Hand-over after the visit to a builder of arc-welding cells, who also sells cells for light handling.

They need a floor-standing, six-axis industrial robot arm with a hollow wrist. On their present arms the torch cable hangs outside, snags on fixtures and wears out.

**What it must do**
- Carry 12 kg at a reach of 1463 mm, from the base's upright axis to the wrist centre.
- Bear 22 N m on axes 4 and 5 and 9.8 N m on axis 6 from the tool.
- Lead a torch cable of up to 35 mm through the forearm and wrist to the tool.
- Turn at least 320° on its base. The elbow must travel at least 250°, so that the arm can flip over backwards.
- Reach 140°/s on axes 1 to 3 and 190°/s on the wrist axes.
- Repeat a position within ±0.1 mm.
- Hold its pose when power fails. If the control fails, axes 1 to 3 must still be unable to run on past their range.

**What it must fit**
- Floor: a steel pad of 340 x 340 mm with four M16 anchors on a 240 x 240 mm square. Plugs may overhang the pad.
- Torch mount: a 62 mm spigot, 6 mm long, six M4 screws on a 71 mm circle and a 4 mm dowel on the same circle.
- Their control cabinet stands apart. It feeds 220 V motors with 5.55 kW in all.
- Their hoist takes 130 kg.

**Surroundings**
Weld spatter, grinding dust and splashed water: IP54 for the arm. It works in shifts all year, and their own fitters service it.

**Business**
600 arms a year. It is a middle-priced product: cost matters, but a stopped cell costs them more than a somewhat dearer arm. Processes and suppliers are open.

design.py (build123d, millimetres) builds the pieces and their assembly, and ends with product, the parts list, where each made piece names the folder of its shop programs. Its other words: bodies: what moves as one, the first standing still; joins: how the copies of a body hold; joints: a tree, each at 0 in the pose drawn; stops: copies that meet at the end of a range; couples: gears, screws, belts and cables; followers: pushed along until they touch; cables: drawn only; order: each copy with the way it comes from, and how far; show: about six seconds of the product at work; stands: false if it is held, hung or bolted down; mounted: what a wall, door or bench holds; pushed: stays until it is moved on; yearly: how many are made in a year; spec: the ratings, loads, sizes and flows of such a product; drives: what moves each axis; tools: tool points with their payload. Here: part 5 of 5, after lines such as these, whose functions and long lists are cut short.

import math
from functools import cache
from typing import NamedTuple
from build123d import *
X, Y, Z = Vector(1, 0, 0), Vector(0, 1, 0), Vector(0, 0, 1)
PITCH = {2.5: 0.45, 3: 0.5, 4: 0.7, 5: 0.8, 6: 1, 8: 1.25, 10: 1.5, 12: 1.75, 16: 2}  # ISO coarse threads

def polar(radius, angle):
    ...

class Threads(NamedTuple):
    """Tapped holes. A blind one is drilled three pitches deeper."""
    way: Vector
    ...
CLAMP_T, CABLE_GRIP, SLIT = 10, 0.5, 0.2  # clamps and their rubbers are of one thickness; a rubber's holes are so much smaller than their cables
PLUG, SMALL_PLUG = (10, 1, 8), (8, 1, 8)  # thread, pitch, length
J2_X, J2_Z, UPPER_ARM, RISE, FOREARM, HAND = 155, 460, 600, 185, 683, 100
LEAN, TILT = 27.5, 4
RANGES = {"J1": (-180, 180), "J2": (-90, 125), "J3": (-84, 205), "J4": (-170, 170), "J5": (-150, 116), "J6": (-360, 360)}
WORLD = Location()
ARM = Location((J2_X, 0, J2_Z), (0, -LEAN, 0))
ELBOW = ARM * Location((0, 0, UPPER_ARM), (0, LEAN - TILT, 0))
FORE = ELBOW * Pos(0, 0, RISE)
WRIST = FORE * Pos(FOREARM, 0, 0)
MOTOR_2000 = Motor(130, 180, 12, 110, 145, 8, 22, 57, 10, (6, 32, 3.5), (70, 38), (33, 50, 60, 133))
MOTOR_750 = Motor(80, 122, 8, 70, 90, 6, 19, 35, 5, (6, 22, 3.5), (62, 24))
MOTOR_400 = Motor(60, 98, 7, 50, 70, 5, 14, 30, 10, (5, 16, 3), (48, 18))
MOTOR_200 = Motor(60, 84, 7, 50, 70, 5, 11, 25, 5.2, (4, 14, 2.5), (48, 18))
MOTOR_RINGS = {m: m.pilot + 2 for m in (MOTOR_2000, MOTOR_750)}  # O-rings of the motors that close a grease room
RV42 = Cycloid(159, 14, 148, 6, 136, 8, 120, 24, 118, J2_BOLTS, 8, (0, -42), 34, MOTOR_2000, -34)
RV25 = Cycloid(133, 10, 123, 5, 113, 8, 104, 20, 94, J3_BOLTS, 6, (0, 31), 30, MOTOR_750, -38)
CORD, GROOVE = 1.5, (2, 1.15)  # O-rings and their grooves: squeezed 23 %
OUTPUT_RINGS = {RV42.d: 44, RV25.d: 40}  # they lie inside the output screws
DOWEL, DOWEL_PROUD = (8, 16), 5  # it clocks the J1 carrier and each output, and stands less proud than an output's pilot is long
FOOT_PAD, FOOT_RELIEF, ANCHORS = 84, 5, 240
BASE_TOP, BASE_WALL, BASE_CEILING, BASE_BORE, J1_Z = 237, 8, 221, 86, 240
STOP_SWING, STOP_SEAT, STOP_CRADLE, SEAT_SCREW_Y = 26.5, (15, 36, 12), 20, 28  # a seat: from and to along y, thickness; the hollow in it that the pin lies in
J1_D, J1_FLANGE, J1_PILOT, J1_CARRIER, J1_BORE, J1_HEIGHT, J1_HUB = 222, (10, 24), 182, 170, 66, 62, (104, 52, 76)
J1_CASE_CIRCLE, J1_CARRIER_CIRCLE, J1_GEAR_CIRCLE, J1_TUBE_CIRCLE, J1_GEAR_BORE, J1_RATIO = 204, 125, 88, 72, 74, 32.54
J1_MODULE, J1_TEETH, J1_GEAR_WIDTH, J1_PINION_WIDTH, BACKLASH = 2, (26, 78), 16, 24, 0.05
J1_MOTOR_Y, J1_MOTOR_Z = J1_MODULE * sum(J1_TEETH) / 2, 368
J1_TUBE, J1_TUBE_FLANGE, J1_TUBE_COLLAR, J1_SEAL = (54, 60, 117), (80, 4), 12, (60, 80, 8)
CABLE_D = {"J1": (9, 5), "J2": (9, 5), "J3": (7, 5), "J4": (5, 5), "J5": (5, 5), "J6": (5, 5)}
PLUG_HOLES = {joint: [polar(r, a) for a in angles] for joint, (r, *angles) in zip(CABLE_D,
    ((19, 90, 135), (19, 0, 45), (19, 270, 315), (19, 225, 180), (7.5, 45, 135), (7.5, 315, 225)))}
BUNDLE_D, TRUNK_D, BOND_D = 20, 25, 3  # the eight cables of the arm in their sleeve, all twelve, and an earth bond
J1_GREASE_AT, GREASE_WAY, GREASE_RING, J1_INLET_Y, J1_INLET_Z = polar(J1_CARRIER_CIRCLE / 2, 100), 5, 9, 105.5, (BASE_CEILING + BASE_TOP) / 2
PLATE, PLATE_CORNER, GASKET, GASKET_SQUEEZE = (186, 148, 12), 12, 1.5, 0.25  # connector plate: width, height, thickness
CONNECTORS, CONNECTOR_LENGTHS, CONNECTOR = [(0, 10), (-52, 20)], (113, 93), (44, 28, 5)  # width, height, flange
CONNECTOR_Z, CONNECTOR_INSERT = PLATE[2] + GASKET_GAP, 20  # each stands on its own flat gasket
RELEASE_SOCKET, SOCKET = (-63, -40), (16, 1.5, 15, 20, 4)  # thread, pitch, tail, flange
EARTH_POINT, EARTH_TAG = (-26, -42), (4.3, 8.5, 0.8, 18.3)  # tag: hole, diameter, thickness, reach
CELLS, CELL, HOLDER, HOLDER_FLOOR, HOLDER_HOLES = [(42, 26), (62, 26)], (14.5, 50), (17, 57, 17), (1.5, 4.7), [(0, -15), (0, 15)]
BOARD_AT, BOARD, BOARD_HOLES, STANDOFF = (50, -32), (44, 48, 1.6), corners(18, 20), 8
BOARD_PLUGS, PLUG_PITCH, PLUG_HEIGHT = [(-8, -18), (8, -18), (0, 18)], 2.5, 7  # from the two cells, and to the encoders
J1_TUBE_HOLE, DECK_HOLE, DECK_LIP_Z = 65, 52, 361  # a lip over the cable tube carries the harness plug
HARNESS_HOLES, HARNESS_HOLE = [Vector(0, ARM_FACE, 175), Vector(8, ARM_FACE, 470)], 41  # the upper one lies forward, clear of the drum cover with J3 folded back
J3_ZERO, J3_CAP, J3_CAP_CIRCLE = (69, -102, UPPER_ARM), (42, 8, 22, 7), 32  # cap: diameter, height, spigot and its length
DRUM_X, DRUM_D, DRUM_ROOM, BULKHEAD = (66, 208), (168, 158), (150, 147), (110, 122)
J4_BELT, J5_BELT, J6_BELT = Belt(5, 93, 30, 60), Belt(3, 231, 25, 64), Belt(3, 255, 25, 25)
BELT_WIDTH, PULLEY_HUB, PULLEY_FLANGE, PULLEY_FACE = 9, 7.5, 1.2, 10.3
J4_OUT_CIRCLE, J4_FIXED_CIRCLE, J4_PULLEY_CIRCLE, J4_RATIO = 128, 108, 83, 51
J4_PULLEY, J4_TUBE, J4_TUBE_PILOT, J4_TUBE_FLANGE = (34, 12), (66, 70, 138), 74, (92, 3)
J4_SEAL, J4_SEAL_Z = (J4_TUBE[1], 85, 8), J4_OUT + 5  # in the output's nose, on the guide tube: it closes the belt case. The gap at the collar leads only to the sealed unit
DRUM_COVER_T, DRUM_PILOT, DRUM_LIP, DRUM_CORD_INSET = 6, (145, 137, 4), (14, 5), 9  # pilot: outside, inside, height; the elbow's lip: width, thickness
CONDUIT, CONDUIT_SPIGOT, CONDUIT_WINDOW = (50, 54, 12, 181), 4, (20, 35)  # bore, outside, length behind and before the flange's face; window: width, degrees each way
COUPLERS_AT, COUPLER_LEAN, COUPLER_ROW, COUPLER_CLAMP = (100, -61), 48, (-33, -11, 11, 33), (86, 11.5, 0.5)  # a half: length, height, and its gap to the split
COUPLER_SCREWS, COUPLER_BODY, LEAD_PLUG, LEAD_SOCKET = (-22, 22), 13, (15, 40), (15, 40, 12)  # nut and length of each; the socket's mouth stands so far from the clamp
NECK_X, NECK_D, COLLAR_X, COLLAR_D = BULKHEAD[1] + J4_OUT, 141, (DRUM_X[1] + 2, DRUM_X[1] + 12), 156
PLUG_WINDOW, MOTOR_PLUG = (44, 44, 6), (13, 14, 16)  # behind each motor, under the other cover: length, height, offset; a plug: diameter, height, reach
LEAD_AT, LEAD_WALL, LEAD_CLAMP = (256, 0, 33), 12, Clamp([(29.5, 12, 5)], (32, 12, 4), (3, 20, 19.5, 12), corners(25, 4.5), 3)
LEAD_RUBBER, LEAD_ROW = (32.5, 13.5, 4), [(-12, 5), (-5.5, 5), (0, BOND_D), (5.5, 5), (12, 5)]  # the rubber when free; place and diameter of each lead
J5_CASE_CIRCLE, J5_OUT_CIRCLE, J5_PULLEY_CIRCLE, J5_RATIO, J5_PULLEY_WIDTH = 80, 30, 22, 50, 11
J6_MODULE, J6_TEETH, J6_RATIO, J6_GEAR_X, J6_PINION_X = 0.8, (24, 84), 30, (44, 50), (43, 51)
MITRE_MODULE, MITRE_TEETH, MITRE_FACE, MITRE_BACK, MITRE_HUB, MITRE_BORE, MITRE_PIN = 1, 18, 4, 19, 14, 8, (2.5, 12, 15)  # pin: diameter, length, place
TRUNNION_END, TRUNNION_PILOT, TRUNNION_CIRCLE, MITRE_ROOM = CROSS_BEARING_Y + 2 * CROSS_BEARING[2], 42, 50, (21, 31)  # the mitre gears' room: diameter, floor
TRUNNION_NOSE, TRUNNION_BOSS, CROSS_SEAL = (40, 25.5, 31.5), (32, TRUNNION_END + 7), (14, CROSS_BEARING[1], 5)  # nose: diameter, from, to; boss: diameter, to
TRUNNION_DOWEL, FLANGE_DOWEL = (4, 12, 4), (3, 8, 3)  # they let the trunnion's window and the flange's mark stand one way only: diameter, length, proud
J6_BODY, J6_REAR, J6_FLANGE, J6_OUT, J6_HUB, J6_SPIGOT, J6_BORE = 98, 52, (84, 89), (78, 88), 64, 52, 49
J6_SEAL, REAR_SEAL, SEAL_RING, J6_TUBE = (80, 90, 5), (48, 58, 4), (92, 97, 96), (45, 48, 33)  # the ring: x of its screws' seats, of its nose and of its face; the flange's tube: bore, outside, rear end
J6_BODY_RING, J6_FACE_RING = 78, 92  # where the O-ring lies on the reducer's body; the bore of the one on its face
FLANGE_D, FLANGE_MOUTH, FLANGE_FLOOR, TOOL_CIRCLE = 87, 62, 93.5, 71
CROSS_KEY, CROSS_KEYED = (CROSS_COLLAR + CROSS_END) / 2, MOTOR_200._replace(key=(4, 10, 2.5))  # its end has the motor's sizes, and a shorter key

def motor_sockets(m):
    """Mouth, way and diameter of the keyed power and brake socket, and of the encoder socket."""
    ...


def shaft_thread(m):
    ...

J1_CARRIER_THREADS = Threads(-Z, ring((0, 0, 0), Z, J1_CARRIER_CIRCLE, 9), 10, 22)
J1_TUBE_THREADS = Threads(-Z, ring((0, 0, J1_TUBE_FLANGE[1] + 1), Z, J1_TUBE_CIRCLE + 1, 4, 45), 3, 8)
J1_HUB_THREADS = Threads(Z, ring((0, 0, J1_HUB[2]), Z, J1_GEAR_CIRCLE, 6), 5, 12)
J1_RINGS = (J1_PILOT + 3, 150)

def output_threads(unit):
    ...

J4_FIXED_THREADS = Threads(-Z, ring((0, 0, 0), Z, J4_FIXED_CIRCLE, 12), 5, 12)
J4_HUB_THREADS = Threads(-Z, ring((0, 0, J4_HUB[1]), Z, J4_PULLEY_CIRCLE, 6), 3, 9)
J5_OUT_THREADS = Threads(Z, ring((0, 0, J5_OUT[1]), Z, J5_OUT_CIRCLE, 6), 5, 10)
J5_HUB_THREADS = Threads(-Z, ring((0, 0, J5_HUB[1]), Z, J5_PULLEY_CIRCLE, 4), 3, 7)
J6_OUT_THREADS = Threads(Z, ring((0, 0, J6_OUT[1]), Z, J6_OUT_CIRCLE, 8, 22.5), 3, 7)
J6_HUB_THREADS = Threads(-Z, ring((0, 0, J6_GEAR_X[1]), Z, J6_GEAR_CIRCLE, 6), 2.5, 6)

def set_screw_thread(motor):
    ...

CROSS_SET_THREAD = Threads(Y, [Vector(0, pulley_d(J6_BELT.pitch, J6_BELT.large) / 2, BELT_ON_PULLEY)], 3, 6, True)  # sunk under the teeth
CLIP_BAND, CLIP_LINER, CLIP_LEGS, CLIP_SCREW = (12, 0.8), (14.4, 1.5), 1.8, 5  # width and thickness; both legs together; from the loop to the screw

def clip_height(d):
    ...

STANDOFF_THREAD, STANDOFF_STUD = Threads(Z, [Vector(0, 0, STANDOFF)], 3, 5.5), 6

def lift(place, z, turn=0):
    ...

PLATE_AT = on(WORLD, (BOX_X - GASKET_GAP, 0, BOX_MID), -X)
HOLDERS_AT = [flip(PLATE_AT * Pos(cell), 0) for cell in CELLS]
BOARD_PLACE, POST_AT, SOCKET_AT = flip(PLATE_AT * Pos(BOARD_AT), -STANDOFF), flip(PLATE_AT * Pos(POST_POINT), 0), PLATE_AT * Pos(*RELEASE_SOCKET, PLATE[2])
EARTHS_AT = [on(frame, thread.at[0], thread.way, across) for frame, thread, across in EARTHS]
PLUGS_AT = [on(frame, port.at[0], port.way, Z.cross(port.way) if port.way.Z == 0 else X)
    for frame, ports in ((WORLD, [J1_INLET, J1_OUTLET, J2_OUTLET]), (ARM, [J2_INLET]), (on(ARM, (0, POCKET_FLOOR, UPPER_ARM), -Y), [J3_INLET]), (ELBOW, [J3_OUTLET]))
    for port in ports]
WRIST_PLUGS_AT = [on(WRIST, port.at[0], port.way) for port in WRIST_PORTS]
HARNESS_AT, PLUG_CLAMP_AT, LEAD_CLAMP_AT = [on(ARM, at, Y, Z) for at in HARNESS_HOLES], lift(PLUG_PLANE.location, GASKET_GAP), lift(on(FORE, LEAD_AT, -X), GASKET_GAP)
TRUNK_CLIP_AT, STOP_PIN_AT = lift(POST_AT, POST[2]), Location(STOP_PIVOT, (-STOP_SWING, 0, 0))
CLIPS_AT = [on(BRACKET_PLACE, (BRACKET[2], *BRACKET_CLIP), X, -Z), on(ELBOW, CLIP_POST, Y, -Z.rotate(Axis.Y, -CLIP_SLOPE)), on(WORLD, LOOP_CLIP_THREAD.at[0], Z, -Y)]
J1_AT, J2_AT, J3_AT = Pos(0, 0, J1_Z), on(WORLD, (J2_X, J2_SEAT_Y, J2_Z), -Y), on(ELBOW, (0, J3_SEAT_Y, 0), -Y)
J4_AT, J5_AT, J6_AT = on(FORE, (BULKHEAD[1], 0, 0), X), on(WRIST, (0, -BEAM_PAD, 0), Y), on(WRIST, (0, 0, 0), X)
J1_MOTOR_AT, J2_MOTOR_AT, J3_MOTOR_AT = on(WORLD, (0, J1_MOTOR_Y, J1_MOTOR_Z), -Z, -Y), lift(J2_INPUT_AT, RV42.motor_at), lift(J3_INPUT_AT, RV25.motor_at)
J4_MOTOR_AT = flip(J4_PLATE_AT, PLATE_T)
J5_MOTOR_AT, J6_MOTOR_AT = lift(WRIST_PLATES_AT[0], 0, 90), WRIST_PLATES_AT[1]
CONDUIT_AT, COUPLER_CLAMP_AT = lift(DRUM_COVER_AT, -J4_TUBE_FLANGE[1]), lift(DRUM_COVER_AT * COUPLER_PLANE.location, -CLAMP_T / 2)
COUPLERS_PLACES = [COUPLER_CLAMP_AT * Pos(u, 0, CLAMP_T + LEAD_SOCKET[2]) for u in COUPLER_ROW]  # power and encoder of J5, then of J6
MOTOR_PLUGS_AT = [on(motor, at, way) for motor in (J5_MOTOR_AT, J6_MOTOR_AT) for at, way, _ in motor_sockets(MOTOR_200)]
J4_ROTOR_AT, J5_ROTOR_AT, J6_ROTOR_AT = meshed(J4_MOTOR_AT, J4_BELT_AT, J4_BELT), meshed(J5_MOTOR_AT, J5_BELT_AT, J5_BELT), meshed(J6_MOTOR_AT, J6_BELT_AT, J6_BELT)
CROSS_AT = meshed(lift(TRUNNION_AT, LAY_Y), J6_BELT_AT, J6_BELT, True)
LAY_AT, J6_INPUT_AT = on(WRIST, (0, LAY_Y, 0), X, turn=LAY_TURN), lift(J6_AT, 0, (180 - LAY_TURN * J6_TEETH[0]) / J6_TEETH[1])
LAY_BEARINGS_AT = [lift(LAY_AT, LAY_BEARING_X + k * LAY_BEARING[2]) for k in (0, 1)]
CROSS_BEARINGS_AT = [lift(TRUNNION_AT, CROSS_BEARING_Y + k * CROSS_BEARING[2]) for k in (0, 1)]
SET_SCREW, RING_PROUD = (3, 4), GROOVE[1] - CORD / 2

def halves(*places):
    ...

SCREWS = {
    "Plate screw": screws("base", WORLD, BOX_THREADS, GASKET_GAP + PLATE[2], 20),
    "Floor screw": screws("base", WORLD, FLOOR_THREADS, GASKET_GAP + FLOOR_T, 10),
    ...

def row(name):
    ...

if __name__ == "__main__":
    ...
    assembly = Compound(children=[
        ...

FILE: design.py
        *row("J3 pinion screw"),  # J3 pinion screw
        *row("J3 stop screw"),  # J3 stop screw
        *row("Spare sleeve screw"),  # Spare sleeve screw
        *row("Elbow cover screw"),  # Elbow cover screw
        *row("Elbow clip screw"),  # Elbow clip screw
        *row("J4 motor screw"),  # J4 motor screw
        *row("J4 plate screw"),  # J4 plate screw
        *row("J4 ring screw"),  # J4 ring screw
        *row("Drum cover screw"),  # Drum cover screw
        *row("J4 tube screw"),  # J4 tube screw
        *row("Coupler clamp screw"),  # Coupler clamp screw
        *row("J4 pulley screw"),  # J4 pulley screw
        *row("J4 output screw"),  # J4 output screw
        *row("Lead clamp screw"),  # Lead clamp screw
        *row("Lead cross screw"),  # Lead cross screw
        *row("Right cover screw"),  # Right cover screw
        *row("Left cover screw"),  # Left cover screw
        *row("J5 motor screw"),  # J5 motor screw
        *row("J6 motor screw"),  # J6 motor screw
        *row("J5 plate screw"),  # J5 plate screw
        *row("J6 plate screw"),  # J6 plate screw
        *row("J5 case screw"),  # J5 case screw
        *row("Fork bearing keeper"),  # Fork bearing keeper
        *row("J5 pulley screw"),  # J5 pulley screw
        *row("J5 output screw"),  # J5 output screw
        *row("Trunnion screw"),  # Trunnion screw
        *row("Layshaft keeper"),  # Layshaft keeper
        *row("J6 housing screw"),  # J6 housing screw
        *row("J6 case screw"),  # J6 case screw
        *row("J6 gear screw"),  # J6 gear screw
        *row("Flange screw"),  # Flange screw
    ])

# ---- The product
BLACK, GREY, MOTOR_GREY, DARK = "#2b2b2d paint", "#c2c2c2 paint", "#505052 paint", "#3a3a3c paint"
IRON, DUCTILE, ALUMINIUM, GEAR_STEEL, BAR, SHEET = "cast iron", "ductile iron", "aluminium A356", "case-hardening steel 16MnCr5", "aluminium 6061-T6", "mild steel S235"
LIGHT_SHEET = "aluminium 5052-H32"
MADE = {
    "Base": (IRON, BLACK), "Turret": (DUCTILE, BLACK), "Upper arm": (ALUMINIUM, GREY), "Elbow": (ALUMINIUM, GREY), "Forearm": (ALUMINIUM, GREY),
    "Right side cover": (ALUMINIUM, GREY), "Left side cover": (ALUMINIUM, GREY), "Wrist body": (ALUMINIUM, GREY),
    "J1 centre gear": (GEAR_STEEL, "steel"), "J1 pinion": (GEAR_STEEL, "steel"), "J6 gear": (GEAR_STEEL, "steel"), "Layshaft": (GEAR_STEEL, "steel"),
    "Cross shaft": ("steel C45", "steel"), "J1 pinion washer": ("steel C45", "steel"), "Layshaft spacer": ("steel C45", "steel"),
    "Trunnion": ("aluminium 7075-T6", "aluminium"), "Trunnion spacer": (BAR, "aluminium"),
    "J4 pulley": (BAR, "aluminium"), "J5 pulley": (BAR, "aluminium"), "J1 cable tube": ("steel C45", "steel"), "J4 guide tube": (BAR, "aluminium"),
    "Clip post": ("aluminium 6063-T6", "aluminium"),
    "J3 cap": (BAR, "black anodised"), "Hose bush": (BAR, "black anodised"), "J6 housing": (BAR, "black anodised"), "Seal ring": (BAR, "black anodised"),
    "Tool flange": ("alloy steel 42CrMo4", "blackened steel"),
    "Connector plate": (BAR, BLACK), "Plate gasket": ("rubber NBR", "black rubber"), "Harness plug": ("rubber NBR", "black rubber"),
    "Zero plate": ("stainless steel 304", "stainless steel"), "Zero block": (SHEET, "blackened steel"),
    "Wrist motor plate": (SHEET, "zinc steel"), "J4 motor plate": (SHEET, "zinc steel"), "Drum cover": (BAR, GREY), "Harness bracket": (SHEET, BLACK),
    "Elbow cover": (LIGHT_SHEET, DARK),
    "Battery board": ("FR4", "green plastic"), "Floor plate": ("steel DC01", "zinc steel"), "Floor gasket": ("rubber NBR", "black rubber"),
    "Side gasket": ("rubber NBR", "#9a9a9a rubber"), "Plug gasket": ("rubber NBR", "black rubber"), "Stop sleeve": ("rubber NBR", "black rubber"),
    "Harness clamp": (BAR, "aluminium"), "Plug clamp": (BAR, "black anodised"), "Coupler clamp": (BAR, "aluminium"),
    "J1 stop pin": ("alloy steel 42CrMo4", "blackened steel"), "J2 buffer": ("TPU", "black plastic"),
    **{f"{joint} pressure ring": ("steel C45", "zinc steel") for joint in ("J2", "J3")},
    **{f"{name} retainer": ("stainless steel 304", "stainless steel") for name in ("Fork", "Layshaft")},
    "J4 conduit": (BAR, "aluminium"), "Lead clamp": (BAR, "aluminium"), "Lead rubber": ("rubber NBR", "black rubber"), "Lead gasket": ("rubber NBR", "black rubber"),
    "Stop seat": ("steel C45", "blackened steel"),
}


def tapped(*features):
    return [{"male": False, "d": f.d, "pitch": f.pitch, "from": list(at), "to": list(at - f.way * f.depth)} for f in features for at in f.at]


def stud(d, pitch, length):
    return [{"male": True, "d": d, "pitch": pitch, "from": [0, 0, 0], "to": [0, 0, -length]}]


def bought(name, grams, finish="steel", material="steel", threads=()):
    return {"bought": name, "grams": grams, "finish": finish, "material": material, **({"threads": threads} if threads else {})}


def servo(prefix, m, rating, grams):
    """The five parts of a servo motor, with their shares of its mass."""
    name = f"AC servo motor {m.frame} frame, 220 V, {rating}, 3000 rpm, with 24 V spring brake and 17-bit absolute encoder"
    parts = {"housing": (0.39, MOTOR_GREY, "aluminium"), "stator": (0.3, "copper", "steel"), "rotor": (0.23, "steel", "steel"),
        "brake": (0.07, "blackened steel", "steel"), "encoder": (0.01, "green plastic", "ABS")}
    return {f"{prefix} {part}": bought(name, round(share * grams), finish, material, tapped(shaft_thread(m)) if part == "rotor" and m.shaft > 15 else ())
        for part, (share, finish, material) in parts.items()}


def reducer(joint, name, **parts):
    return {f"{joint} reducer {part}": bought(name, grams, "blackened steel", threads=tapped(*threads)) for part, (grams, *threads) in parts.items()}


def key(m):
    return bought(f"parallel key {m.key[0]} x {m.key[0]} x {m.key[1]}, round-ended, steel C45", round(0.0075 * m.key[0] ** 2 * m.key[1]))


def belt(b):
    return {**bought(f"timing belt HTD {b.pitch}M, {BELT_WIDTH} wide, endless, {b.pitch * b.teeth} long, {b.teeth} teeth",
        round(0.007 * b.pitch ** 2 * b.teeth), "black rubber", "rubber"), "flexible": True}


def pulley(b, m, grams, hub=True):
    return bought(f"timing pulley HTD {b.pitch}M, {b.small} teeth, {BELT_WIDTH} mm belt, bore {m.shaft}, keyway" + ("" if hub else ", without hub"), grams,
        "aluminium", "aluminium", tapped(set_screw_thread(m) if hub else CROSS_SET_THREAD))


def seal(size, grams):
    return bought("rotary shaft seal {} x {} x {}, type A, NBR".format(*size), grams, "black rubber", "rubber")


def m12_socket(rating):
    return bought(f"screw-in panel socket M12, {rating}, IP67, M16 x 1.5 with sealing ring", 21, "nickel", "brass",
        stud(*SOCKET[:3]) + tapped(Threads(Z, [Z * SOCKET[4]], 12, 9, fine=1)))


LEAD_CODES = {"power": "M-coded, 6 poles, 630 V 8 A", "encoder": "A-coded, 8 poles, 30 V 2 A"}
BOUGHT = {
    **servo("Large motor", MOTOR_2000, "2 kW, 6.36 N m, 10 A", 8500), **servo("J3 motor", MOTOR_750, "750 W, 2.38 N m, 5 A", 3100),
    **servo("J4 motor", MOTOR_400, "400 W, 1.27 N m, 2.6 A", 1450), **servo("Wrist motor", MOTOR_200, "200 W, 0.63 N m, 1.5 A", 1200),
    **reducer("J1", "cycloidal reducer 50C, hollow, 32.54 to 1, 490 N m", case=(6200,), carrier=(7300, J1_CARRIER_THREADS, J1_TUBE_THREADS),
    input=(1100, J1_HUB_THREADS)),
    **reducer("J2", "cycloidal reducer 42N, 105 to 1, 412 N m", case=(2500,), output=(3500, output_threads(RV42)), input=(300,)),
    **reducer("J3", "cycloidal reducer 25N, 126 to 1, 245 N m", case=(1600,), output=(2000, output_threads(RV25)), input=(200,)),
    # The three wrist units have the bores and flanges that this wrist needs, as their makers build them to order
    **reducer("J4", "strain wave reducer, thin-section large-bore unit, 51 to 1, 76 N m", ring=(1300, J4_FIXED_THREADS), output=(900,), input=(1000, J4_HUB_THREADS)),
    **reducer("J5", "strain wave reducer, unit 20, 50 to 1, 25 N m", case=(480,), output=(260, J5_OUT_THREADS), input=(160, J5_HUB_THREADS)),
    **reducer("J6", "strain wave reducer, thin-section large-bore unit, 30 to 1, 25 N m", case=(600,), output=(300, J6_OUT_THREADS), input=(300, J6_HUB_THREADS)),
    "Large motor key": key(MOTOR_2000), "J3 motor key": key(MOTOR_750), "J4 motor key": key(MOTOR_400), "Wrist key": key(MOTOR_200), "Cross key": key(CROSS_KEYED),
    "J4 belt": belt(J4_BELT), "J5 belt": belt(J5_BELT), "J6 belt": belt(J6_BELT), "J4 motor pulley": pulley(J4_BELT, MOTOR_400, 55),
    "Wrist pulley": pulley(J5_BELT, MOTOR_200, 15), "Cross pulley": pulley(J6_BELT, MOTOR_200, 11, hub=False),
    "J1 lip seal": seal(J1_SEAL, 35), "J4 lip seal": seal(J4_SEAL, 29), "J6 lip seal": seal(J6_SEAL, 15), "J6 rear seal": seal(REAR_SEAL, 7),
    "Cross lip seal": seal(CROSS_SEAL, 3), "Cross circlip": bought("bore circlip DIN 472 24 x 1.2, groove 25.2 x 1.3", 1.4, "blackened spring steel", "spring steel"),
    "Drum gasket": bought(f"round sealing cord {CORD}, NBR, vulcanised into a ring", 1.4, "black rubber", "rubber NBR"),
    **{f"{name} O-ring": {"bought": f"ORING {d}x{CORD}"} for name, d in (("J1 case", J1_RINGS[0]), ("J1 carrier", J1_RINGS[1]),
    ("J2 output", OUTPUT_RINGS[RV42.d]), ("J3 output", OUTPUT_RINGS[RV25.d]), ("J6 face", J6_FACE_RING), ("Large motor", MOTOR_RINGS[MOTOR_2000]),
    ("J3 motor", MOTOR_RINGS[MOTOR_750]), ("J1 grease", GREASE_RING))},
    **{f"{name} O-ring": {"bought": f"ORING {bore - 2 * CORD:g}x{CORD}"}
    for name, bore in (("J1 tube", J1_BORE), ("J2 case", RV42.pilot), ("J3 case", RV25.pilot), ("J3 cap", J3_CAP[2]), ("J6 body", J6_BODY),
    ("J4 tube", J4_TUBE_PILOT), ("Trunnion", TRUNNION_PILOT), ("Trunnion nose", TRUNNION_NOSE[0]))},
    **{f"Fork bearing {part} ring": bought("thin section bearing 60 x 78 x 10, radial, sealed, 11.4 kN", grams) for part, grams in (("inner", 40), ("outer", 65))},
    **{f"{shaft} bearing {part} ring": {"bought": f"BEARING {size}"} for shaft, size in (("Cross", 6901), ("Layshaft", 6900)) for part in ("inner", "outer")},
    "Mitre gear": bought(f"mitre gear, module {MITRE_MODULE}, {MITRE_TEETH} teeth, bore {MITRE_BORE}, hardened steel, with pin hole", 14),
    "Mitre pin": {**bought("slotted spring pin ISO 8752 2.5 x 12, heavy duty, 4.38 kN", 0.274, "oiled spring steel", "spring steel"), "flexible": True},
    "Stop pivot": bought("slotted spring pin ISO 8752 8 x 45, heavy duty, 42 kN", 10.3, "oiled spring steel", "spring steel"),
    **{name: bought(f"taper screw plug DIN906 M{size[0]}x1, steel, hexagon socket {size[0] // 2}", grams, "blackened steel", threads=[{**stud(*size)[0], "taper": "1:16"}])
    for name, size, grams in (("Grease plug", PLUG, 3.9), ("Wrist grease plug", SMALL_PLUG, 2.5))},
    "Clip nut": {"bought": "ISO7040 M5"}, "Pulley set screw": {"bought": "ISO4026 M{}x{}".format(*SET_SCREW)},
    **{f"{name} dowel": {"bought": "ISO2338 {}x{}".format(*size)} for name, size in (("Output", DOWEL), ("J1", DOWEL), ("Trunnion", TRUNNION_DOWEL), ("Flange", FLANGE_DOWEL))},
    **{name: bought(f"rubber-lined retaining clamp DIN 3016-1, {d} x 12, for M5", grams, "zinc steel")
    for name, d, grams in (("Harness clip", BUNDLE_D, 9.8), ("Trunk clip", TRUNK_D, 11.5))},
    "Grommet": {**bought("slit rubber grommet for a split clamp, 27 x 19, 10 mm groove", 5.5, "black rubber", "rubber"), "flexible": True},
    "Floor drain": bought("rubber drain grommet with a one-way lip, for an 8 mm hole in 2 mm sheet", 0.4, "black rubber", "rubber"),
    "Power connector": bought("heavy-duty panel connector size 16B, keyed, 40 contacts, 16 A 500 V, IP65, with two locking levers", 290, "aluminium", "aluminium"),
    "Connector": bought("heavy-duty panel connector size 10B, keyed, 42 contacts, 10 A 250 V, IP65, with two locking levers", 230, "aluminium", "aluminium"),
    "Power connector gasket": bought("flat gasket for panel connector size 16B, NBR", 3.5, "black rubber", "rubber NBR"),
    "Connector gasket": bought("flat gasket for panel connector size 10B, NBR", 3, "black rubber", "rubber NBR"),
    "Brake release socket": m12_socket("8 poles, 30 V 2 A"),
    **{f"Wrist {kind} socket": bought(f"in-line cable socket M12, moulded onto its cable, {rating}, IP67", 14, "black plastic", "PA6", tapped(Threads(Z, [Vector()], 12, 9, fine=1)))
    for kind, rating in LEAD_CODES.items()},
    **{f"Wrist {kind} plug": bought(f"in-line cable plug M12, moulded onto its cable, {rating}, IP67", 14, "black plastic", "PA6", stud(12, 1, 7))
    for kind, rating in LEAD_CODES.items()},
    **{f"Motor {kind} plug": bought(f"angled push-pull plug for a servo motor's {kind} socket, keyed, {rating}, IP65", 5, "black plastic", "PA6")
    for kind, rating in (("power", "6 poles, 250 V 5 A"), ("encoder", "7 poles, 30 V 1 A"))},
    "Socket cap": bought("screw cap for an M12 socket, IP67", 6, "black plastic", "PA6", stud(12, 1, 7)),
    "Earth tag": bought("insulated ring tag for M4, 2.5 mm2, tinned copper", 0.8, "tin", "copper"),
    "Cell holder": bought("battery holder 1 x AA, with leads", 6, "black plastic", "PP"),
    "Cell": bought("lithium thionyl chloride primary cell ER14505 (AA), 3.6 V", 18, "#6a3fa0 plastic"),
    "Standoff": bought(f"hexagon standoff M3 x {STANDOFF}, male and female, brass", 1.8, "brass", "brass", stud(3, PITCH[3], STANDOFF_STUD) + tapped(STANDOFF_THREAD)),
    **{name: {"bought": f"ISO4762 M{s.d}x{s.length}", "finish": "zinc steel" if name == "Stop seat screw" else "blackened steel"} for name, s in SCREWS.items()},
}


def copies(names, *numbers):
    """Those copies of the pieces in a list parted by commas; the first, if no number is given."""
    return [f"{name}-{k}" for name in names.split(", ") for k in numbers or (1,)]


def motor_parts(prefix, k=1, parts="housing stator rotor brake encoder"):
    return [f"{prefix} {part}-{k}" for part in parts.split()]


def all_of(name):
    return copies(name, *range(1, len(SCREWS[name].places) + 1))


STILL = "housing stator brake encoder"
LEAD_SOCKET_COPIES, LEAD_PLUG_COPIES = [copies(f"Wrist power {part}, Wrist encoder {part}", 1, 2) for part in ("socket", "plug")]
RIDERS = {
    "base": copies("Base, J1 reducer carrier"),
    "J1 stop": copies("J1 stop pin"),
    "turret": copies("Turret, J1 reducer case, J1 case O-ring, J1 lip seal, J2 reducer case, J2 case O-ring, Harness bracket, Clip nut, Harness plug, Plug gasket") + copies("Harness clip", 1, 3) + copies("J2 buffer, Large motor O-ring, Plug clamp", 1, 2) + copies("Grease plug", 2, 3) + copies("Earth tag", 3) + copies("Zero plate", 2) + motor_parts("Large motor", 1, STILL) + motor_parts("Large motor", 2, STILL),
    "J1 input": copies("J1 reducer input, J1 centre gear"),
    "J1 rotor": copies("Large motor rotor, Large motor key, J1 pinion, J1 pinion washer"),
    "upper arm": copies("Upper arm, J2 reducer output, J2 output O-ring, J3 reducer output, J3 output O-ring, J3 cap, J3 cap O-ring, J2 pressure ring, J3 pressure ring") + copies("Zero plate",
    3) + copies("Grease plug", 4, 5) + copies("Grommet, Output dowel", 1, 2) + copies("Harness clamp", 1, 2, 3, 4) + copies("Earth tag", 4),
    "J2 rotor": copies("Large motor rotor, Large motor key", 2) + copies("J2 reducer input"),
    "elbow": copies("Elbow, J3 reducer case, J3 case O-ring, J3 motor O-ring, Hose bush, Elbow cover, J4 motor plate, J4 belt, J4 reducer ring, Drum gasket, Drum cover, J4 guide tube, J4 tube O-ring, J4 conduit") + copies("Stop sleeve, Coupler clamp", 1, 2) + LEAD_SOCKET_COPIES + LEAD_PLUG_COPIES + copies("Earth tag", 5) + copies("Grease plug", 6) + copies("Harness clip", 2) + motor_parts("J3 motor", 1, STILL) + motor_parts("J4 motor", 1, STILL),
    "J3 rotor": copies("J3 motor rotor, J3 motor key, J3 reducer input"),

    "forearm": copies("Forearm, J4 reducer output, Right side cover, Left side cover, J5 belt, J6 belt, J5 reducer case, Fork bearing outer ring, Fork retainer, J4 lip seal, Lead gasket, Lead rubber") + copies("Lead clamp, Wrist motor plate, Side gasket, Motor power plug, Motor encoder plug", 1, 2) + copies("Earth tag", 6) + motor_parts("Wrist motor", 1, STILL) + motor_parts("Wrist motor", 2, STILL),
    "J4 input": copies("J4 reducer input, J4 pulley"),
    "J4 rotor": copies("J4 motor rotor, J4 motor key, J4 motor pulley, Pulley set screw"),
    "wrist": copies("Wrist body, J5 reducer output, Trunnion, Trunnion spacer, Fork bearing inner ring, J6 housing, J6 reducer case, Seal ring, J6 lip seal, J6 rear seal, J6 body O-ring, J6 face O-ring, Cross circlip, Cross lip seal, Layshaft retainer")
    + copies("Trunnion O-ring, Trunnion nose O-ring, Trunnion dowel") + copies("Wrist grease plug", 1, 2, 3, 4) + copies("Cross bearing outer ring, Layshaft bearing outer ring", 1, 2),
    "J5 input": copies("J5 reducer input, J5 pulley"),
    "J5 rotor": copies("Wrist motor rotor, Wrist key, Wrist pulley") + copies("Pulley set screw", 2),
    "flange": copies("Tool flange, J6 reducer output, Flange dowel"),
    "J6 input": copies("J6 reducer input, J6 gear"),
    "layshaft": copies("Layshaft, Layshaft spacer") + copies("Mitre gear, Mitre pin", 2) + copies("Layshaft bearing inner ring", 1, 2),
    "cross shaft": copies("Cross shaft, Mitre gear, Mitre pin, Cross key, Cross pulley") + copies("Cross bearing inner ring", 1, 2) + copies("Pulley set screw", 4),
    "J6 rotor": copies("Wrist motor rotor, Wrist key, Wrist pulley", 2) + copies("Pulley set screw", 3),
}


def point(place, at=(0, 0, 0)):
    return [round(v, 4) for v in Plane(place).from_local_coords(tuple(at))]


def heading(place, way=Z):
    return [round(v, 7) for v in Plane(place).from_local_coords(tuple(way)) - place.position]


def hinge(name, parent, child, place, way=Z, drawn=0):
    """An axis, with its range counted from the pose as drawn, or a shaft that turns all round."""
    limits = {"range": [end - drawn for end in RANGES[name]]} if name in RANGES else {}
    return {"name": name, "type": "hinge", "on": parent, "moves": child, "at": point(place), "axis": heading(place, way), **limits}


def shaft(name, parent, place, way=Z):
    return hinge(name, parent, name, place, way)


def couple(follows, drive, ratio, between, **more):
    return {"follows": follows, "drive": drive, **({"ratio": ratio} if ratio else {}), "between": between, **more}


def drive(joint, motor, k, rated, peak, speed, **more):
    return {"joint": joint, "by": motor_parts(motor, k, "stator rotor"), "rated": rated, "peak": peak, "speed": speed, "brake": True, **more}


def put(names, place=WORLD, way=Z, travel=40):
    return {"put": copies(names) if isinstance(names, str) else names, "from": heading(place, way), "travel": travel}


def bench(name, *steps):
    return {"group": name, "steps": list(steps)}


def fit(name, place=WORLD, way=Z, travel=40):
    return put([f"@{name}"], place, way, travel)


def screw(name):
    return put(all_of(name), SCREWS[name].places[0], Z, SCREWS[name].length + 2)


def greased(*numbers):
    return [put(copies("Grease plug", k), PLUGS_AT[k - 1], Z, PLUG[2] + 2) for k in numbers]


def clamped(name, rubber, place, k=1):
    """On the bench: the k-th clamp of that name is closed on its rubber, with the cables in it."""
    both, cross = (2 * k - 1, 2 * k), f"{name} cross screw"
    return bench(f"{name.lower()} clamp {k}", {"put": copies(rubber, k)}, *[put(copies(f"{name} clamp", n), at, Y) for n, at in zip(both, halves(place))],
        *[put(copies(cross, n), SCREWS[cross].places[n - 1], Z, SCREWS[cross].length + 2) for n in both])


def earthed(name, k):
    return [put(copies("Earth tag", k), EARTHS_AT[k - 1], Z, 10), screw(f"{name} earth screw")]


def keyed(rotor_at, name, k=1):
    return put(copies(name, k), rotor_at, X, 10)


def belted_motor(joint, prefix, k, plate, key_name, pulley_name, set_screw_k, motor_at, rotor_at):
    return bench(f"{joint} motor", {"put": motor_parts(prefix, k)}, put(copies(plate, k), motor_at), screw(f"{joint} motor screw"), keyed(rotor_at, key_name, k),
                 put(copies(pulley_name, k), motor_at), put(copies("Pulley set screw", set_screw_k), rotor_at, Y, 10))


def bearing(name, k, place, way=Z):
    return put(copies(f"{name} bearing inner ring, {name} bearing outer ring", k), place, way)


ORDER = [
    {"put": ["Base-1"]}, put(copies("Stop seat", 1, 2)), screw("Stop seat screw"), put("Zero block, Zero plate"), screw("Zero block screw"), screw("J1 zero screw"), *earthed("Base", 2),
    put("J1 stop pin", STOP_PIN_AT), put("Stop pivot", way=X, travel=50),
    bench("sealed turret", {"put": ["Turret-1"]}, put("J1 lip seal", way=-Z, travel=100)),
    bench("J1 tube", {"put": ["J1 cable tube-1"]}, put("J1 tube O-ring", travel=120)),
    bench("turret", {"put": copies("J1 reducer carrier, J1 reducer case, J1 reducer input")}, fit("J1 tube", way=-Z, travel=140), screw("J1 tube screw"),
          put("J1 centre gear", travel=70), screw("J1 gear screw"), put("J1 case O-ring", travel=120), put("J1 carrier O-ring, J1 grease O-ring, J1 dowel", way=-Z),
          fit("sealed turret", travel=140), screw("J1 case screw")),
    bench("floor plate", {"put": ["Floor plate-1"]}, put("Floor drain", way=-Z)),
    fit("turret"), screw("J1 carrier screw"), put("Floor gasket", way=-Z), fit("floor plate", way=-Z), screw("Floor screw"),
    clamped("Plug", "Harness plug", PLUG_CLAMP_AT), put("Plug gasket"), fit("plug clamp 1"), screw("Plug clamp screw"), *earthed("Turret", 3),
    bench("J1 motor", {"put": motor_parts("Large motor")}, put("Large motor O-ring", J1_MOTOR_AT, travel=60), keyed(J1_MOTOR_AT, "Large motor key"),
    put("J1 pinion", J1_MOTOR_AT, travel=60), put("J1 pinion washer", J1_MOTOR_AT), screw("J1 pinion screw")),
    fit("J1 motor", travel=80), screw("J1 motor screw"),
    bench("J2 reducer", {"put": copies("J2 reducer case, J2 reducer output, J2 reducer input")}, put("J2 case O-ring", way=Y), put("J2 output O-ring, Output dowel", way=-Y)),
    fit("J2 reducer", way=-Y), screw("J2 case screw"),
    bench("J2 motor", {"put": motor_parts("Large motor", 2)}, put(copies("Large motor O-ring", 2), J2_MOTOR_AT, travel=60),
    keyed(J2_MOTOR_AT, "Large motor key", 2)), fit("J2 motor", way=Y, travel=70), screw("J2 motor screw"), screw("J2 pinion screw"),
    put(copies("J2 buffer", 1, 2), way=-Y), screw("J2 stop screw"), put(copies("Zero plate", 2)), screw("J2 zero screw"),
    put(copies("Harness clip", 3)), screw("Loop clip screw"),
    bench("bracket", {"put": ["Harness bracket-1"]}, put("Harness clip"), screw("Bracket clip screw"), put("Clip nut", way=-Z, travel=10)), fit("bracket"),
    screw("Bracket screw"),
    *[clamped("Harness", "Grommet", at, k + 1) for k, at in enumerate(HARNESS_AT)],
    bench("upper arm", {"put": ["Upper arm-1"]}, *[fit(f"harness clamp {k}", way=Y) for k in (1, 2)], screw("Harness clamp screw"), *earthed("Arm", 4)),
    fit("upper arm", way=-Y, travel=60), put("J2 pressure ring", way=-Y, travel=70), screw("J2 output screw"), *greased(1, 2, 3, 4),
    put(copies("Zero plate", 3), ARM, X), screw("J3 zero screw"),
    bench("J3 reducer", {"put": copies("J3 reducer case, J3 reducer output, J3 reducer input")}, put("J3 case O-ring", way=Y),
    put(copies("J3 output O-ring") + copies("Output dowel", 2), way=-Y)),
    bench("J3 motor", {"put": motor_parts("J3 motor")}, put("J3 motor O-ring", J3_MOTOR_AT), keyed(J3_MOTOR_AT, "J3 motor key")),
    belted_motor("J4", "J4 motor", 1, "J4 motor plate", "J4 motor key", "J4 motor pulley", 1, J4_MOTOR_AT, J4_ROTOR_AT),
    bench("elbow", {"put": ["Elbow-1"]}, fit("J3 reducer", way=-Y), screw("J3 case screw"), fit("J3 motor", way=Y, travel=120), screw("J3 motor screw"),
    screw("J3 pinion screw"),
          screw("J3 stop screw"), screw("Spare sleeve screw"), put(copies("Stop sleeve", 1, 2) + copies("Hose bush"), way=-Y), fit("J4 motor", FORE, X, 60),
          screw("J4 plate screw")),
    bench("J3 cap", {"put": ["J3 cap-1"]}, put("J3 cap O-ring", way=Y)),
    fit("elbow", way=Y, travel=60), put("J3 pressure ring", way=-Y), screw("J3 output screw"), fit("J3 cap", way=-Y), screw("J3 cap screw"), *greased(5, 6),
    put(copies("Harness clip", 2), way=Y), screw("Elbow clip screw"), *earthed("Elbow", 5),
    bench("trunnion", {"put": ["Trunnion-1"]}, bearing("Fork", 1, WORLD, -Y), put("Trunnion spacer, Trunnion dowel", way=-Y),
    put("Trunnion O-ring", way=-Y), put("Trunnion nose O-ring", way=-Y)),
    bench("cross shaft", {"put": ["Cross shaft-1"]}, bearing("Cross", 2, WORLD, -Y), bearing("Cross", 1, WORLD, -Y), put("Mitre gear", way=-Y),
    put("Mitre pin", CROSS_AT, X, 20)),
    bench("layshaft", {"put": ["Layshaft-1"]}, put("Layshaft retainer", FORE, -X), bearing("Layshaft", 2, FORE, -X), bearing("Layshaft", 1, FORE, -X),
    put("Layshaft spacer", FORE, -X), put(copies("Mitre gear", 2), FORE, -X), put(copies("Mitre pin", 2), LAY_AT, X, 20)),
    bench("J6 unit", {"put": copies("J6 reducer case, J6 reducer output, J6 reducer input")}, put("J6 gear", FORE, -X), screw("J6 gear screw"),
    put("J6 body O-ring", FORE, -X), put("J6 face O-ring, Flange dowel", FORE, X)),
    bench("seal ring", {"put": ["Seal ring-1"]}, put("J6 lip seal", FORE, X)),
    bench("wrist body", {"put": ["Wrist body-1"]}, put("J6 rear seal", FORE, X)),
    belted_motor("J5", "Wrist motor", 1, "Wrist motor plate", "Wrist key", "Wrist pulley", 2, J5_MOTOR_AT, J5_ROTOR_AT),
    belted_motor("J6", "Wrist motor", 2, "Wrist motor plate", "Wrist key", "Wrist pulley", 3, J6_MOTOR_AT, J6_ROTOR_AT),
    bench("drive trunnion", {"put": ["@trunnion"]}, fit("cross shaft", way=Y), put("Cross circlip", way=Y), put("Cross lip seal", way=Y),
    keyed(CROSS_AT, "Cross key"), put("Cross pulley", way=Y), put(copies("Pulley set screw", 4), CROSS_AT, Y, 10)),
    bench("J4 reducer", {"put": copies("J4 reducer ring, J4 reducer output, J4 reducer input")}, put("J4 lip seal", FORE, X)),
    clamped("Lead", "Lead rubber", LEAD_CLAMP_AT),
    bench("forearm", {"put": ["Forearm-1"]}, put("Lead gasket", FORE, -X, 100), {"put": ["@lead clamp 1"], "path": [heading(FORE, way) for way in (-20 * X, -20 * Z, -100 * X)]},
          screw("Lead clamp screw"), *earthed("Forearm", 6), fit("J4 reducer", FORE, -X), screw("J4 output screw"),
          fit("wrist body", FORE, X, 120), put("J5 reducer case, J5 reducer output, J5 reducer input", way=-Y), screw("J5 case screw"), screw("J5 output screw"),
          fit("drive trunnion", way=Y, travel=70), screw("Trunnion screw"), put("Fork retainer", way=Y), screw("Fork bearing keeper"),
          fit("layshaft", FORE, X, 60), screw("Layshaft keeper"),
          put("J6 housing", FORE, X), screw("J6 housing screw"), fit("J6 unit", FORE, X, 50), fit("seal ring", FORE, X), screw("J6 case screw"),
          put("Tool flange", FORE, X, 70), screw("Flange screw"), *[put(copies("Wrist grease plug", k + 1), at, Z, 10) for k, at in enumerate(WRIST_PLUGS_AT)],
          put("J5 pulley", way=-Y), screw("J5 pulley screw"), fit("J5 motor", way=-Y, travel=130), screw("J5 plate screw"), fit("J6 motor", way=Y, travel=130),
          screw("J6 plate screw"), *[put(copies("Motor power plug, Motor encoder plug", k), way=way, travel=60) for k, way in ((1, Y), (2, -Y))],
          put("J5 belt", way=-Y), put("J6 belt", way=Y)),
    fit("forearm", FORE, X, 120), screw("J4 ring screw"), put("J4 pulley", FORE, -X, 50), screw("J4 pulley screw"), put("J4 belt", FORE, -X),  # to change it, the wrist's leads are parted at their couplers and their bond at its tag
    bench("drum cover", {"put": ["Drum cover-1"]}, put("Drum gasket", FORE, X)), bench("guide tube", {"put": ["J4 guide tube-1"]}, put("J4 tube O-ring", FORE, X, 150)),
    fit("drum cover", FORE, -X), screw("Drum cover screw"), fit("guide tube", FORE, -X, 150), put("J4 conduit", FORE, -X, 200), screw("J4 tube screw"),
    put(copies("Coupler clamp", 2), FORE, -X), put(LEAD_SOCKET_COPIES, FORE, -X), put("Coupler clamp", FORE, -X), screw("Coupler clamp screw"),
    put(LEAD_PLUG_COPIES, COUPLER_CLAMP_AT, Z, 20),
    put("Side gasket", way=-Y), put("Right side cover", way=-Y), screw("Right cover screw"), put(copies("Side gasket", 2), way=Y),
    put("Left side cover", way=Y), screw("Left cover screw"),
    put("Elbow cover", ELBOW, Vector(0.8, 0, -0.6), 140), screw("Elbow cover screw"),
    bench("connector plate", {"put": ["Connector plate-1"]}, put("Power connector gasket, Connector gasket", way=-X),
    put("Power connector, Connector, Brake release socket", way=-X), screw("Connector screw"), put("Socket cap", way=-X),
          put(copies("Cell holder", 1, 2) + copies("Standoff", 1, 2, 3, 4) + copies("Clip post"), way=X), *earthed("Plate", 1), put("Trunk clip", way=X),
          screw("Post screw"), screw("Holder screw"), put("Battery board", way=X), screw("Board screw"), put(copies("Cell", 1, 2), way=X)),
    put("Plate gasket", way=-X), fit("connector plate", way=-X, travel=80), screw("Plate screw"),
]

# ---- The harness. The cabinet holds the supplies, the six servo drives and the stop circuit, and plugs into the base.
# Rail     Source                              Goes to                                                   Through
# 220 V    drives J1, J2: 10 A, 30 A peak      stators of the large motors                               Power connector, two 16 A contacts a phase; cables 4 x 1.5 mm2
# 220 V    drive J3: 5 A, 15 A peak            J3 stator                                                 Power connector, one contact a phase; cable 4 x 0.75 mm2
# 220 V    drives J4 to J6: 2.6, 1.5, 1.5 A    J4 stator and the wrist stators                           Power connector, one contact a phase; cables 4 x 0.3 mm2
# 24 V     brake outputs of the drives, 3 A    the six spring brakes                                     a pair in each power cable; the release socket frees one at a time
# 5 V      encoder ports of the drives, 1 A    the six absolute encoders (RS-485)                        Connector, shielded encoder cables
# 3.6 V    two cells, each fused on the board  the encoders' turn counters while the cabinet is off      Connector, a pair in each encoder cable
# Earth    the cabinet's earth bar             connector plate, base, and each motor's housing           the power connector's frame, a core of each power cable;
#                                                                                                        2.5 mm2 bonds from turret to upper arm and from elbow to forearm
# Phases and brakes take 36 of the power connector's 40 contacts.
# From the clip on the upright to the clip on the elbow, the eight cables of the arm lie in a wrap-round sleeve of polyurethane-coated fabric.
# The wrist's four leads are a harness of their own, from the couplers behind the drum, round the conduit and through the lead clamp to the motors. Their open bow
# behind the drum gives the 20 that they need to wind round the conduit. The user's cable has the conduit's 50 to itself, and dips 15 under the arch.
# The stop buttons, the gate and the enabling switch drop both safe-torque-off channels of all drives and the 24 V brake contactor.
def run(body, frame, *rows):
    """Points of a run, each with the way that it heads there."""
    return [(body, Vector(point(frame, at)), Vector(heading(frame, way)).normalized()) for at, way in rows]


def strand(route, u, v, across=Y):
    """One cable of a bundle, u and v off its middle."""
    points, last = [], route[0][2]
    for body, at, way in route:
        if last.cross(way).length > 1e-6:
            across = across.rotate(Axis((0, 0, 0), last.cross(way)), last.get_angle(way))
        points, last = points + [(body, at + across * u + way.cross(across) * v, way)], way
    return points


def pin(connector, k, way=-1):
    """The k-th wire at the back of a connector."""
    u, v = CONNECTORS[connector]
    return run("base", PLATE_AT, ((u + 14 * (k % 2 - 0.5), v + 12 * (k // 2 - 2), CONNECTOR_Z - CONNECTOR_INSERT), (0, 0, way)))


def socket(body, place, motor, k):
    at, way, _ = motor_sockets(motor)[k]
    return run(body, place, (at, -way))


def cable(d, points, finish="black rubber"):
    return {"d": d, "finish": finish, "through": [[body, [round(v, 2) for v in at], [round(v, 3) for v in way]] for body, at, way in points]}


def in_clip(body, place, d, way=-Y):
    return run(body, place, ((-clip_height(d) - CLIP_SCREW, 0, clip_height(d)), way))


def in_tag(body, k, way=1):
    return run(body, EARTHS_AT[k], ((EARTH_TAG[3], 0, 2.4), X * way))


def in_base(joint, k):
    """From the connector through the clip, down in a loop that takes up the twist of J1, and up through the tube and the plug."""
    u, v = PLUG_HOLES[joint][k]
    loop = in_clip("base", TRUNK_CLIP_AT, TRUNK_D) + run("base", WORLD, ((-34, -44, 34), (1, -0.25, 0)), ((48, -22, 44), (0.55, 1, 0.4)), ((36, 20, 104), (-0.6, 0, 1)))
    through = run("base", WORLD, ((u, v, BASE_CEILING), Z)) + run("turret", WORLD, ((u, v, DECK_LIP_Z), Z), ((u, v, J1_MOTOR_Z + CLAMP_T + 3), Z))
    return strand(loop, u / 2, v / 2) + through


# From the clip on the upright to the arm's clamp the bundle hangs free for 550. With J2 at 125 it needs 430
ON_TURRET = run("turret", WORLD, ((-77, -1, 447), (0, 0, 1)), ((-40, -10, 490), (1, -0.15, 0.6)))
J2_LOOP = (run("turret", WORLD, ((30, -21, 531), (1, -0.1, 0.35))) + in_clip("turret", CLIPS_AT[2], BUNDLE_D, Y)
           + run("upper arm", ARM, ((27, -33, 125), (0.8, -0.6, 1)), ((17, -66, 213), (-0.2, -0.2, 1)), ((12, -63, 315), (-0.65, 0.65, 1)), ((-20, -34, 331), (-1, 0.85, -0.15)),
                 ((-48, -11, 308), (-0.5, 0.35, -1)), ((-30, -22, 214), (0.8, -0.2, -1)), ((-9, -38, 188), (0.6, -1, -0.85))))
ARM_BEND = 58  # the bundle's bends inside the arm
IN_ARM = [((at.X, at.Y - ARM_BEND * polar(1, a)[1], at.Z + s * ARM_BEND * (1 - polar(1, a)[0])), (0, -s * polar(1, a)[0], polar(1, a)[1]))
          for at, s in zip(HARNESS_HOLES, (1, -1)) for a in (0, 45, 90)[::s]]
SLEEVED = (J2_LOOP + run("upper arm", ARM, (HARNESS_HOLES[0] + Y * (CLAMP_T + 2), -Y), *IN_ARM, (HARNESS_HOLES[1] + Y * CLAMP_T, Y))
           + run("elbow", ELBOW, ((8, -18, -132), (-1, 0.45, 0)), ((-92, 20, -100), (-1, 0.55, 0.9)), ((-130, 60, -10), (0.1, 0.35, 1))) + in_clip("elbow",
           CLIPS_AT[1], BUNDLE_D))
ARM_RUN = in_clip("turret", CLIPS_AT[0], BUNDLE_D) + ON_TURRET + SLEEVED
J4_BOW = run("elbow", FORE, ((-10, 50, 58), (0.2, -1, -0.35)), ((6, 18, 39), (1, -0.9, -0.7)))
J4_MOTOR_RUN = run("elbow", ELBOW, ((40, 92, 72), (1, 0.35, -0.1)), ((96, 130, 76), (1, 0.8, 0.4)), ((146, 164, 136), (0.5, 0.1, 1)), ((178, 150, 208), (1, -0.6, 0.35)))
J5_RUN = run("forearm", FORE, ((300, 30, 26), (0.8, 1, -0.5)), ((336, 46, 6), X), ((376, 46, 5), X))
BUNDLE = {joint: [polar(6.2, 360 * n / 7) if n else (0, 0) for n in (2 * k, 2 * k + 1)] for k, joint in enumerate(("J3", "J4", "J5", "J6"))}  # where the power and the encoder cable lie in it


def motor_run(joint, k):
    """From the plug in the turret to a motor's power (0) or encoder (1) socket, or to the wrist's sockets on the elbow."""
    side = 2 * k - 1
    if joint == "J1":
        return run("turret", WORLD, ((-42 - 4 * k, 20 - 4 * k, 410), (-1, 0, 0.1)), ((-88 - 4 * k, 22 - 4 * k, 428 + 16 * k), (-0.2, 0, 1))) + socket("turret",
            J1_MOTOR_AT, MOTOR_2000, k)
    if joint == "J2":
        return run("turret", WORLD, ((62, 12 * k - 4, 445), (1, 0.3, 1.2)), ((77, 44 + 30 * k, 500 - 6 * k), (0, 0.5, 1))) + socket("turret", J2_MOTOR_AT, MOTOR_2000, k)
    trunk = strand(ARM_RUN, *BUNDLE[joint][k])
    if joint == "J3":
        return trunk + run("elbow", ELBOW, ((-2 - 6 * side, 94, 78), (0.6, 0.6, -0.6))) + socket("elbow", J3_MOTOR_AT, MOTOR_750, k)
    if joint == "J4":
        return trunk + strand(J4_MOTOR_RUN, 4 * side, 0, X) + socket("elbow", J4_MOTOR_AT, MOTOR_400, k)
    return trunk + run("elbow", COUPLERS_PLACES[2 * (joint == "J6") + k], (-Z * LEAD_SOCKET[1], Z))


def through_j4(y):
    """In by the conduit's window, along the gap round the conduit, and through the lead clamp at y."""
    gap = polar((CONDUIT[1] + J4_TUBE[0]) / 4, 90 - math.degrees(y / (CONDUIT[1] / 2 + 2)))
    standing = run("elbow", FORE, ((DRUM_X[0] - DRUM_COVER_T - 2 * J4_TUBE_FLANGE[1] - 2, *gap), X))
    return standing + run("forearm", FORE, ((NECK_X + 18, *gap), X), *[(Vector(LEAD_AT) + Vector(x, y, 0), X) for x in (-CLAMP_T - 2, LEAD_WALL)])


def wrist_lead(n):
    """From a coupler in an open bow, through J4 and to its motor: power and encoder of J5, then of J6."""
    y = [u for u, d in LEAD_ROW[::-1] if d > BOND_D][n]
    lead = run("elbow", COUPLERS_PLACES[n], (Z * LEAD_PLUG[1], Z), ((-18, 12, 80), (-0.75, 0.5, 0.65)), ((-62, 41, 80), (-1, 0.65, -0.85))) + strand(J4_BOW, y, 0, X) + through_j4(y)
    return lead + (strand(J5_RUN, 6 * n - 3, 0) if n < 2 else []) + run("forearm", MOTOR_PLUGS_AT[n], ((-MOTOR_PLUG[2], 0, MOTOR_PLUG[1] / 2), X))


def board_pin(plug, pole, way=-1):
    u, v = BOARD_PLUGS[plug]
    return run("base", BOARD_PLACE, ((u + PLUG_PITCH * (pole - 0.5), v, BOARD[2] + PLUG_HEIGHT), (0, 0, way)))


def holder_lead(k, pole):
    """The far end's lead comes back over the holder."""
    if pole == 0:
        return run("base", HOLDERS_AT[k], ((0, HOLDER[1] / 2, 12), (0, 0.2, 1)))
    return run("base", HOLDERS_AT[k], ((0, -HOLDER[1] / 2, 12), (0, -0.2, 1)), ((3, -15, 28), Y))


EARTH_WIRE = "#b5c400 plastic"
CABLES = [
    *[cable(CABLE_D[joint][k], pin(k, n) + in_base(joint, k) + motor_run(joint, k)) for n, joint in enumerate(CABLE_D) for k in (0, 1)],
    *[cable(CABLE_D["J5"][n % 2], wrist_lead(n)) for n in range(len(COUPLER_ROW))],
    cable(BUNDLE_D, SLEEVED),
    *[cable(1.2, holder_lead(k, pole) + board_pin(k, pole), colour) for k in (0, 1) for pole, colour in enumerate(("red plastic", "black plastic"))],
    *[cable(1.2, board_pin(2, pole, 1) + pin(1, 6 + pole, 1), colour) for pole, colour in enumerate(("red plastic", "black plastic"))],
    cable(3, run("base", PLATE_AT, ((*RELEASE_SOCKET, PLATE[2] - SOCKET[2]), -Z)) + pin(0, 6, 1)),
    cable(BOND_D, in_tag("base", 0) + run("base", EARTHS_AT[0], ((EARTH_TAG[3] + 14, 0, 18), Z)) + pin(0, 7, 1), EARTH_WIRE),
    cable(BOND_D, in_tag("base", 1) + run("base", WORLD, ((-76, -14, 196), -Z)) + pin(0, 8, 1), EARTH_WIRE),
    cable(BOND_D, in_tag("turret", 2) + run("turret", WORLD, ((-88, 12, 392), Z)) + strand(ON_TURRET + J2_LOOP[:-2], 0, -14)
          + run("upper arm", ARM, ((-62, -54, 240), (-0.1, -0.9, -1))) + in_tag("upper arm", 3, -1), EARTH_WIRE),
    cable(BOND_D, in_tag("elbow", 4) + run("elbow", ELBOW, ((24, 56, 108), (-0.1, 0.6, 1)), ((4, 112, RISE), (-0.2, 0.1, 1))) + J4_BOW + through_j4(0)
          + run("forearm", FORE, ((316, -40, 29), (1, -0.6, 0)), ((326, -55, 29), -Y)) + in_tag("forearm", 5, -1), EARTH_WIRE),
]

STOP_RANGE = [0, round(2 * STOP_SWING, 1)]
product = {
    "name": "Six-axis hollow-wrist industrial robot, 12 kg, 1463 mm",
    "yearly": 600,
    "pieces": {**{name: {"folder": name.lower().replace(" ", "_"), "material": material, "finish": finish} for name, (material, finish) in MADE.items()}, **BOUGHT},
    "bodies": {body: riders + [copy for name, s in SCREWS.items() if s.body == body for copy in all_of(name)] for body, riders in RIDERS.items()},
    "joins": [
        ["J1 lip seal-1", "Turret-1", "press"], ["J6 lip seal-1", "Seal ring-1", "press"], ["J6 rear seal-1", "Wrist body-1", "press"],
        ["Hose bush-1", "Elbow-1", "press"], ["Stop pivot-1", "Base-1", "press"], ["J4 lip seal-1", "J4 reducer output-1", "press"],
        ["Cross lip seal-1", "Trunnion-1", "press"], ["Cross circlip-1", "Trunnion-1", "snap"], ["Floor drain-1", "Floor plate-1", "snap"],
        *[[*pair, "press"] for pair in zip(copies("Stop sleeve", 1, 2), copies("J3 stop screw, Spare sleeve screw"))],
        *[[*pair, "press"] for pair in zip(copies("Output dowel", 1, 2) + copies("J1 dowel, Trunnion dowel, Flange dowel"),
        copies("J2 reducer output, J3 reducer output, J1 reducer carrier, Trunnion, J6 reducer output"))],
        *[[*pair, "clamp"] for pair in zip(copies("Harness plug, Lead rubber") + copies("Grommet", 1, 2), copies("Plug clamp, Lead clamp") + copies("Harness clamp", 1, 3))],
        *[[f"Motor {kind} plug-{k}", f"Wrist motor housing-{k}", "press"] for kind in LEAD_CODES for k in (1, 2)],
        ["Fork bearing inner ring-1", "Trunnion-1", "press"], ["Fork bearing outer ring-1", "Forearm-1", "press"],
        ["Mitre pin-1", "Cross shaft-1", "press"], ["Mitre pin-2", "Layshaft-1", "press"],
        *[[f"{name} bearing {part} ring-{k}", seat, "press"] for name, seats in (("Cross", ("Cross shaft-1", "Trunnion-1")),
        ("Layshaft", ("Layshaft-1", "Wrist body-1"))) for part, seat in zip(("inner", "outer"), seats) for k in (1, 2)],
        *[[f"Cell-{k}", f"Cell holder-{k}", "snap"] for k in (1, 2)],
    ],
    "joints": [  # the controller ends every range; J1 to J3 have a stop 2 degrees beyond each end, and the wrist has none
        hinge("J1", "base", "turret", J1_AT), hinge("J2", "turret", "upper arm", J2_AT, -Z, -LEAN), hinge("J3", "upper arm", "elbow", J3_AT, Z, TILT - LEAN),
        hinge("J4", "elbow", "forearm", J4_AT), hinge("J5", "forearm", "wrist", J5_AT, -Z), hinge("J6", "wrist", "flange", lift(J6_AT, J6_OUT[1])),
        shaft("J1 input", "turret", lift(J1_AT, J1_HUB[2])), shaft("J1 rotor", "turret", J1_MOTOR_AT, -Z), shaft("J2 rotor", "turret", J2_MOTOR_AT, -Z),
        shaft("J3 rotor", "elbow", J3_MOTOR_AT),
        shaft("J4 input", "elbow", J4_AT), shaft("J4 rotor", "elbow", J4_MOTOR_AT, -Z), shaft("J5 input", "forearm", J5_AT, -Z),
        shaft("J5 rotor", "forearm", J5_MOTOR_AT),
        shaft("J6 input", "wrist", lift(J6_AT, J6_REAR)), shaft("layshaft", "wrist", LAY_BEARINGS_AT[1]), shaft("cross shaft", "wrist", CROSS_BEARINGS_AT[1]),
        shaft("J6 rotor", "forearm", J6_MOTOR_AT), {**shaft("J1 stop", "base", STOP_PIN_AT, X), "range": STOP_RANGE},
    ],
    "stops": [{"joint": "J1 stop", "at": end, "between": ["J1 stop pin-1", f"Stop seat-{k + 1}"]} for k, end in enumerate(STOP_RANGE)],
    "followers": [{"joint": "J1 stop", "between": copies("J1 stop pin, Turret"), "pushed": True}],
    "couples": [
        couple("J1 input", "J1", J1_RATIO, copies("J1 reducer input, J1 reducer carrier"), unit=True),
        couple("J1 rotor", "J1 input", -J1_TEETH[1] / J1_TEETH[0], copies("J1 pinion, J1 centre gear")),
        couple("J2 rotor", "J2", 105, copies("J2 reducer input, J2 reducer output"), unit=True),
        couple("J3 rotor", "J3", -126, copies("J3 reducer input, J3 reducer output"), unit=True),
        couple("J4 input", "J4", J4_RATIO, copies("J4 reducer input, J4 reducer output"), unit=True),
        couple("J4 rotor", "J4 input", None, copies("J4 motor pulley, J4 pulley"), belt="J4 belt-1"),
        couple("J5 input", "J5", -J5_RATIO, copies("J5 reducer input, J5 reducer output"), unit=True),
        couple("J5 rotor", "J5 input", None, copies("Wrist pulley, J5 pulley"), belt="J5 belt-1"),
        couple("J6 input", "J6", -J6_RATIO, copies("J6 reducer input, J6 reducer output"), unit=True),
        couple("layshaft", "J6 input", -J6_TEETH[1] / J6_TEETH[0], copies("Layshaft, J6 gear")),
        couple("cross shaft", "layshaft", -1, copies("Mitre gear", 1, 2)),
        couple("J6 rotor", "cross shaft", None, ["Wrist pulley-2", "Cross pulley-1"], belt="J6 belt-1"),  # J5 turns this pulley too, which only "with" says
    ],
    "drives": [  # rated and peak are the reducers' rated and start-stop torques; the motors give more. Top speed takes them above their rated 3000 rpm: 3250 (J1 to J3) and 4600
        drive("J1", "Large motor", 1, 490, 1225, 200), drive("J2", "Large motor", 2, 412, 1029, 185), drive("J3", "J3 motor", 1, 245, 612, 155),
        drive("J4", "J4 motor", 1, 76, 216, 265), drive("J5", "Wrist motor", 1, 25, 56, 215), drive("J6", "Wrist motor", 2, 25, 56, 260, **{"with": "J5"}),
    ],
    "tools": [{"on": "Tool flange-1", "at": point(WRIST, (HAND, 0, 0)), "payload_kg": 12}],
    "cables": CABLES,
    "order": ORDER,
    "show": [
        {"move": {"J1": -45, "J2": 55, "J3": 15, "J5": -55}, "seconds": 1.3},
        {"move": {"J1": 15, "J2": 65, "J3": 35, "J4": 45, "J5": -65, "J6": 180}, "seconds": 1.6, "steady": True},
        {"move": {"J1": 140, "J2": 20, "J3": 10, "J4": -60, "J5": 35, "J6": -200}, "seconds": 1.6},
        {"move": {"J1": 0, "J2": 0, "J3": 0, "J4": 0, "J5": 0, "J6": 0}, "seconds": 1.5},
    ],
    "stands": False,
    "mounted": ["Base-1"],
    "spec": {"grams": 126000, "volts": 220, "watts": 5550, "ip": 54, "mates": [["Tool flange-1", f"PCD {TOOL_CIRCLE}"], ["Base-1", f"holes {ANCHORS}"]],
             "loads": [{"joint": joint, "newton_metres": torque} for joint, torque in (("J4", 22), ("J5", 22), ("J6", 9.8))]},
}
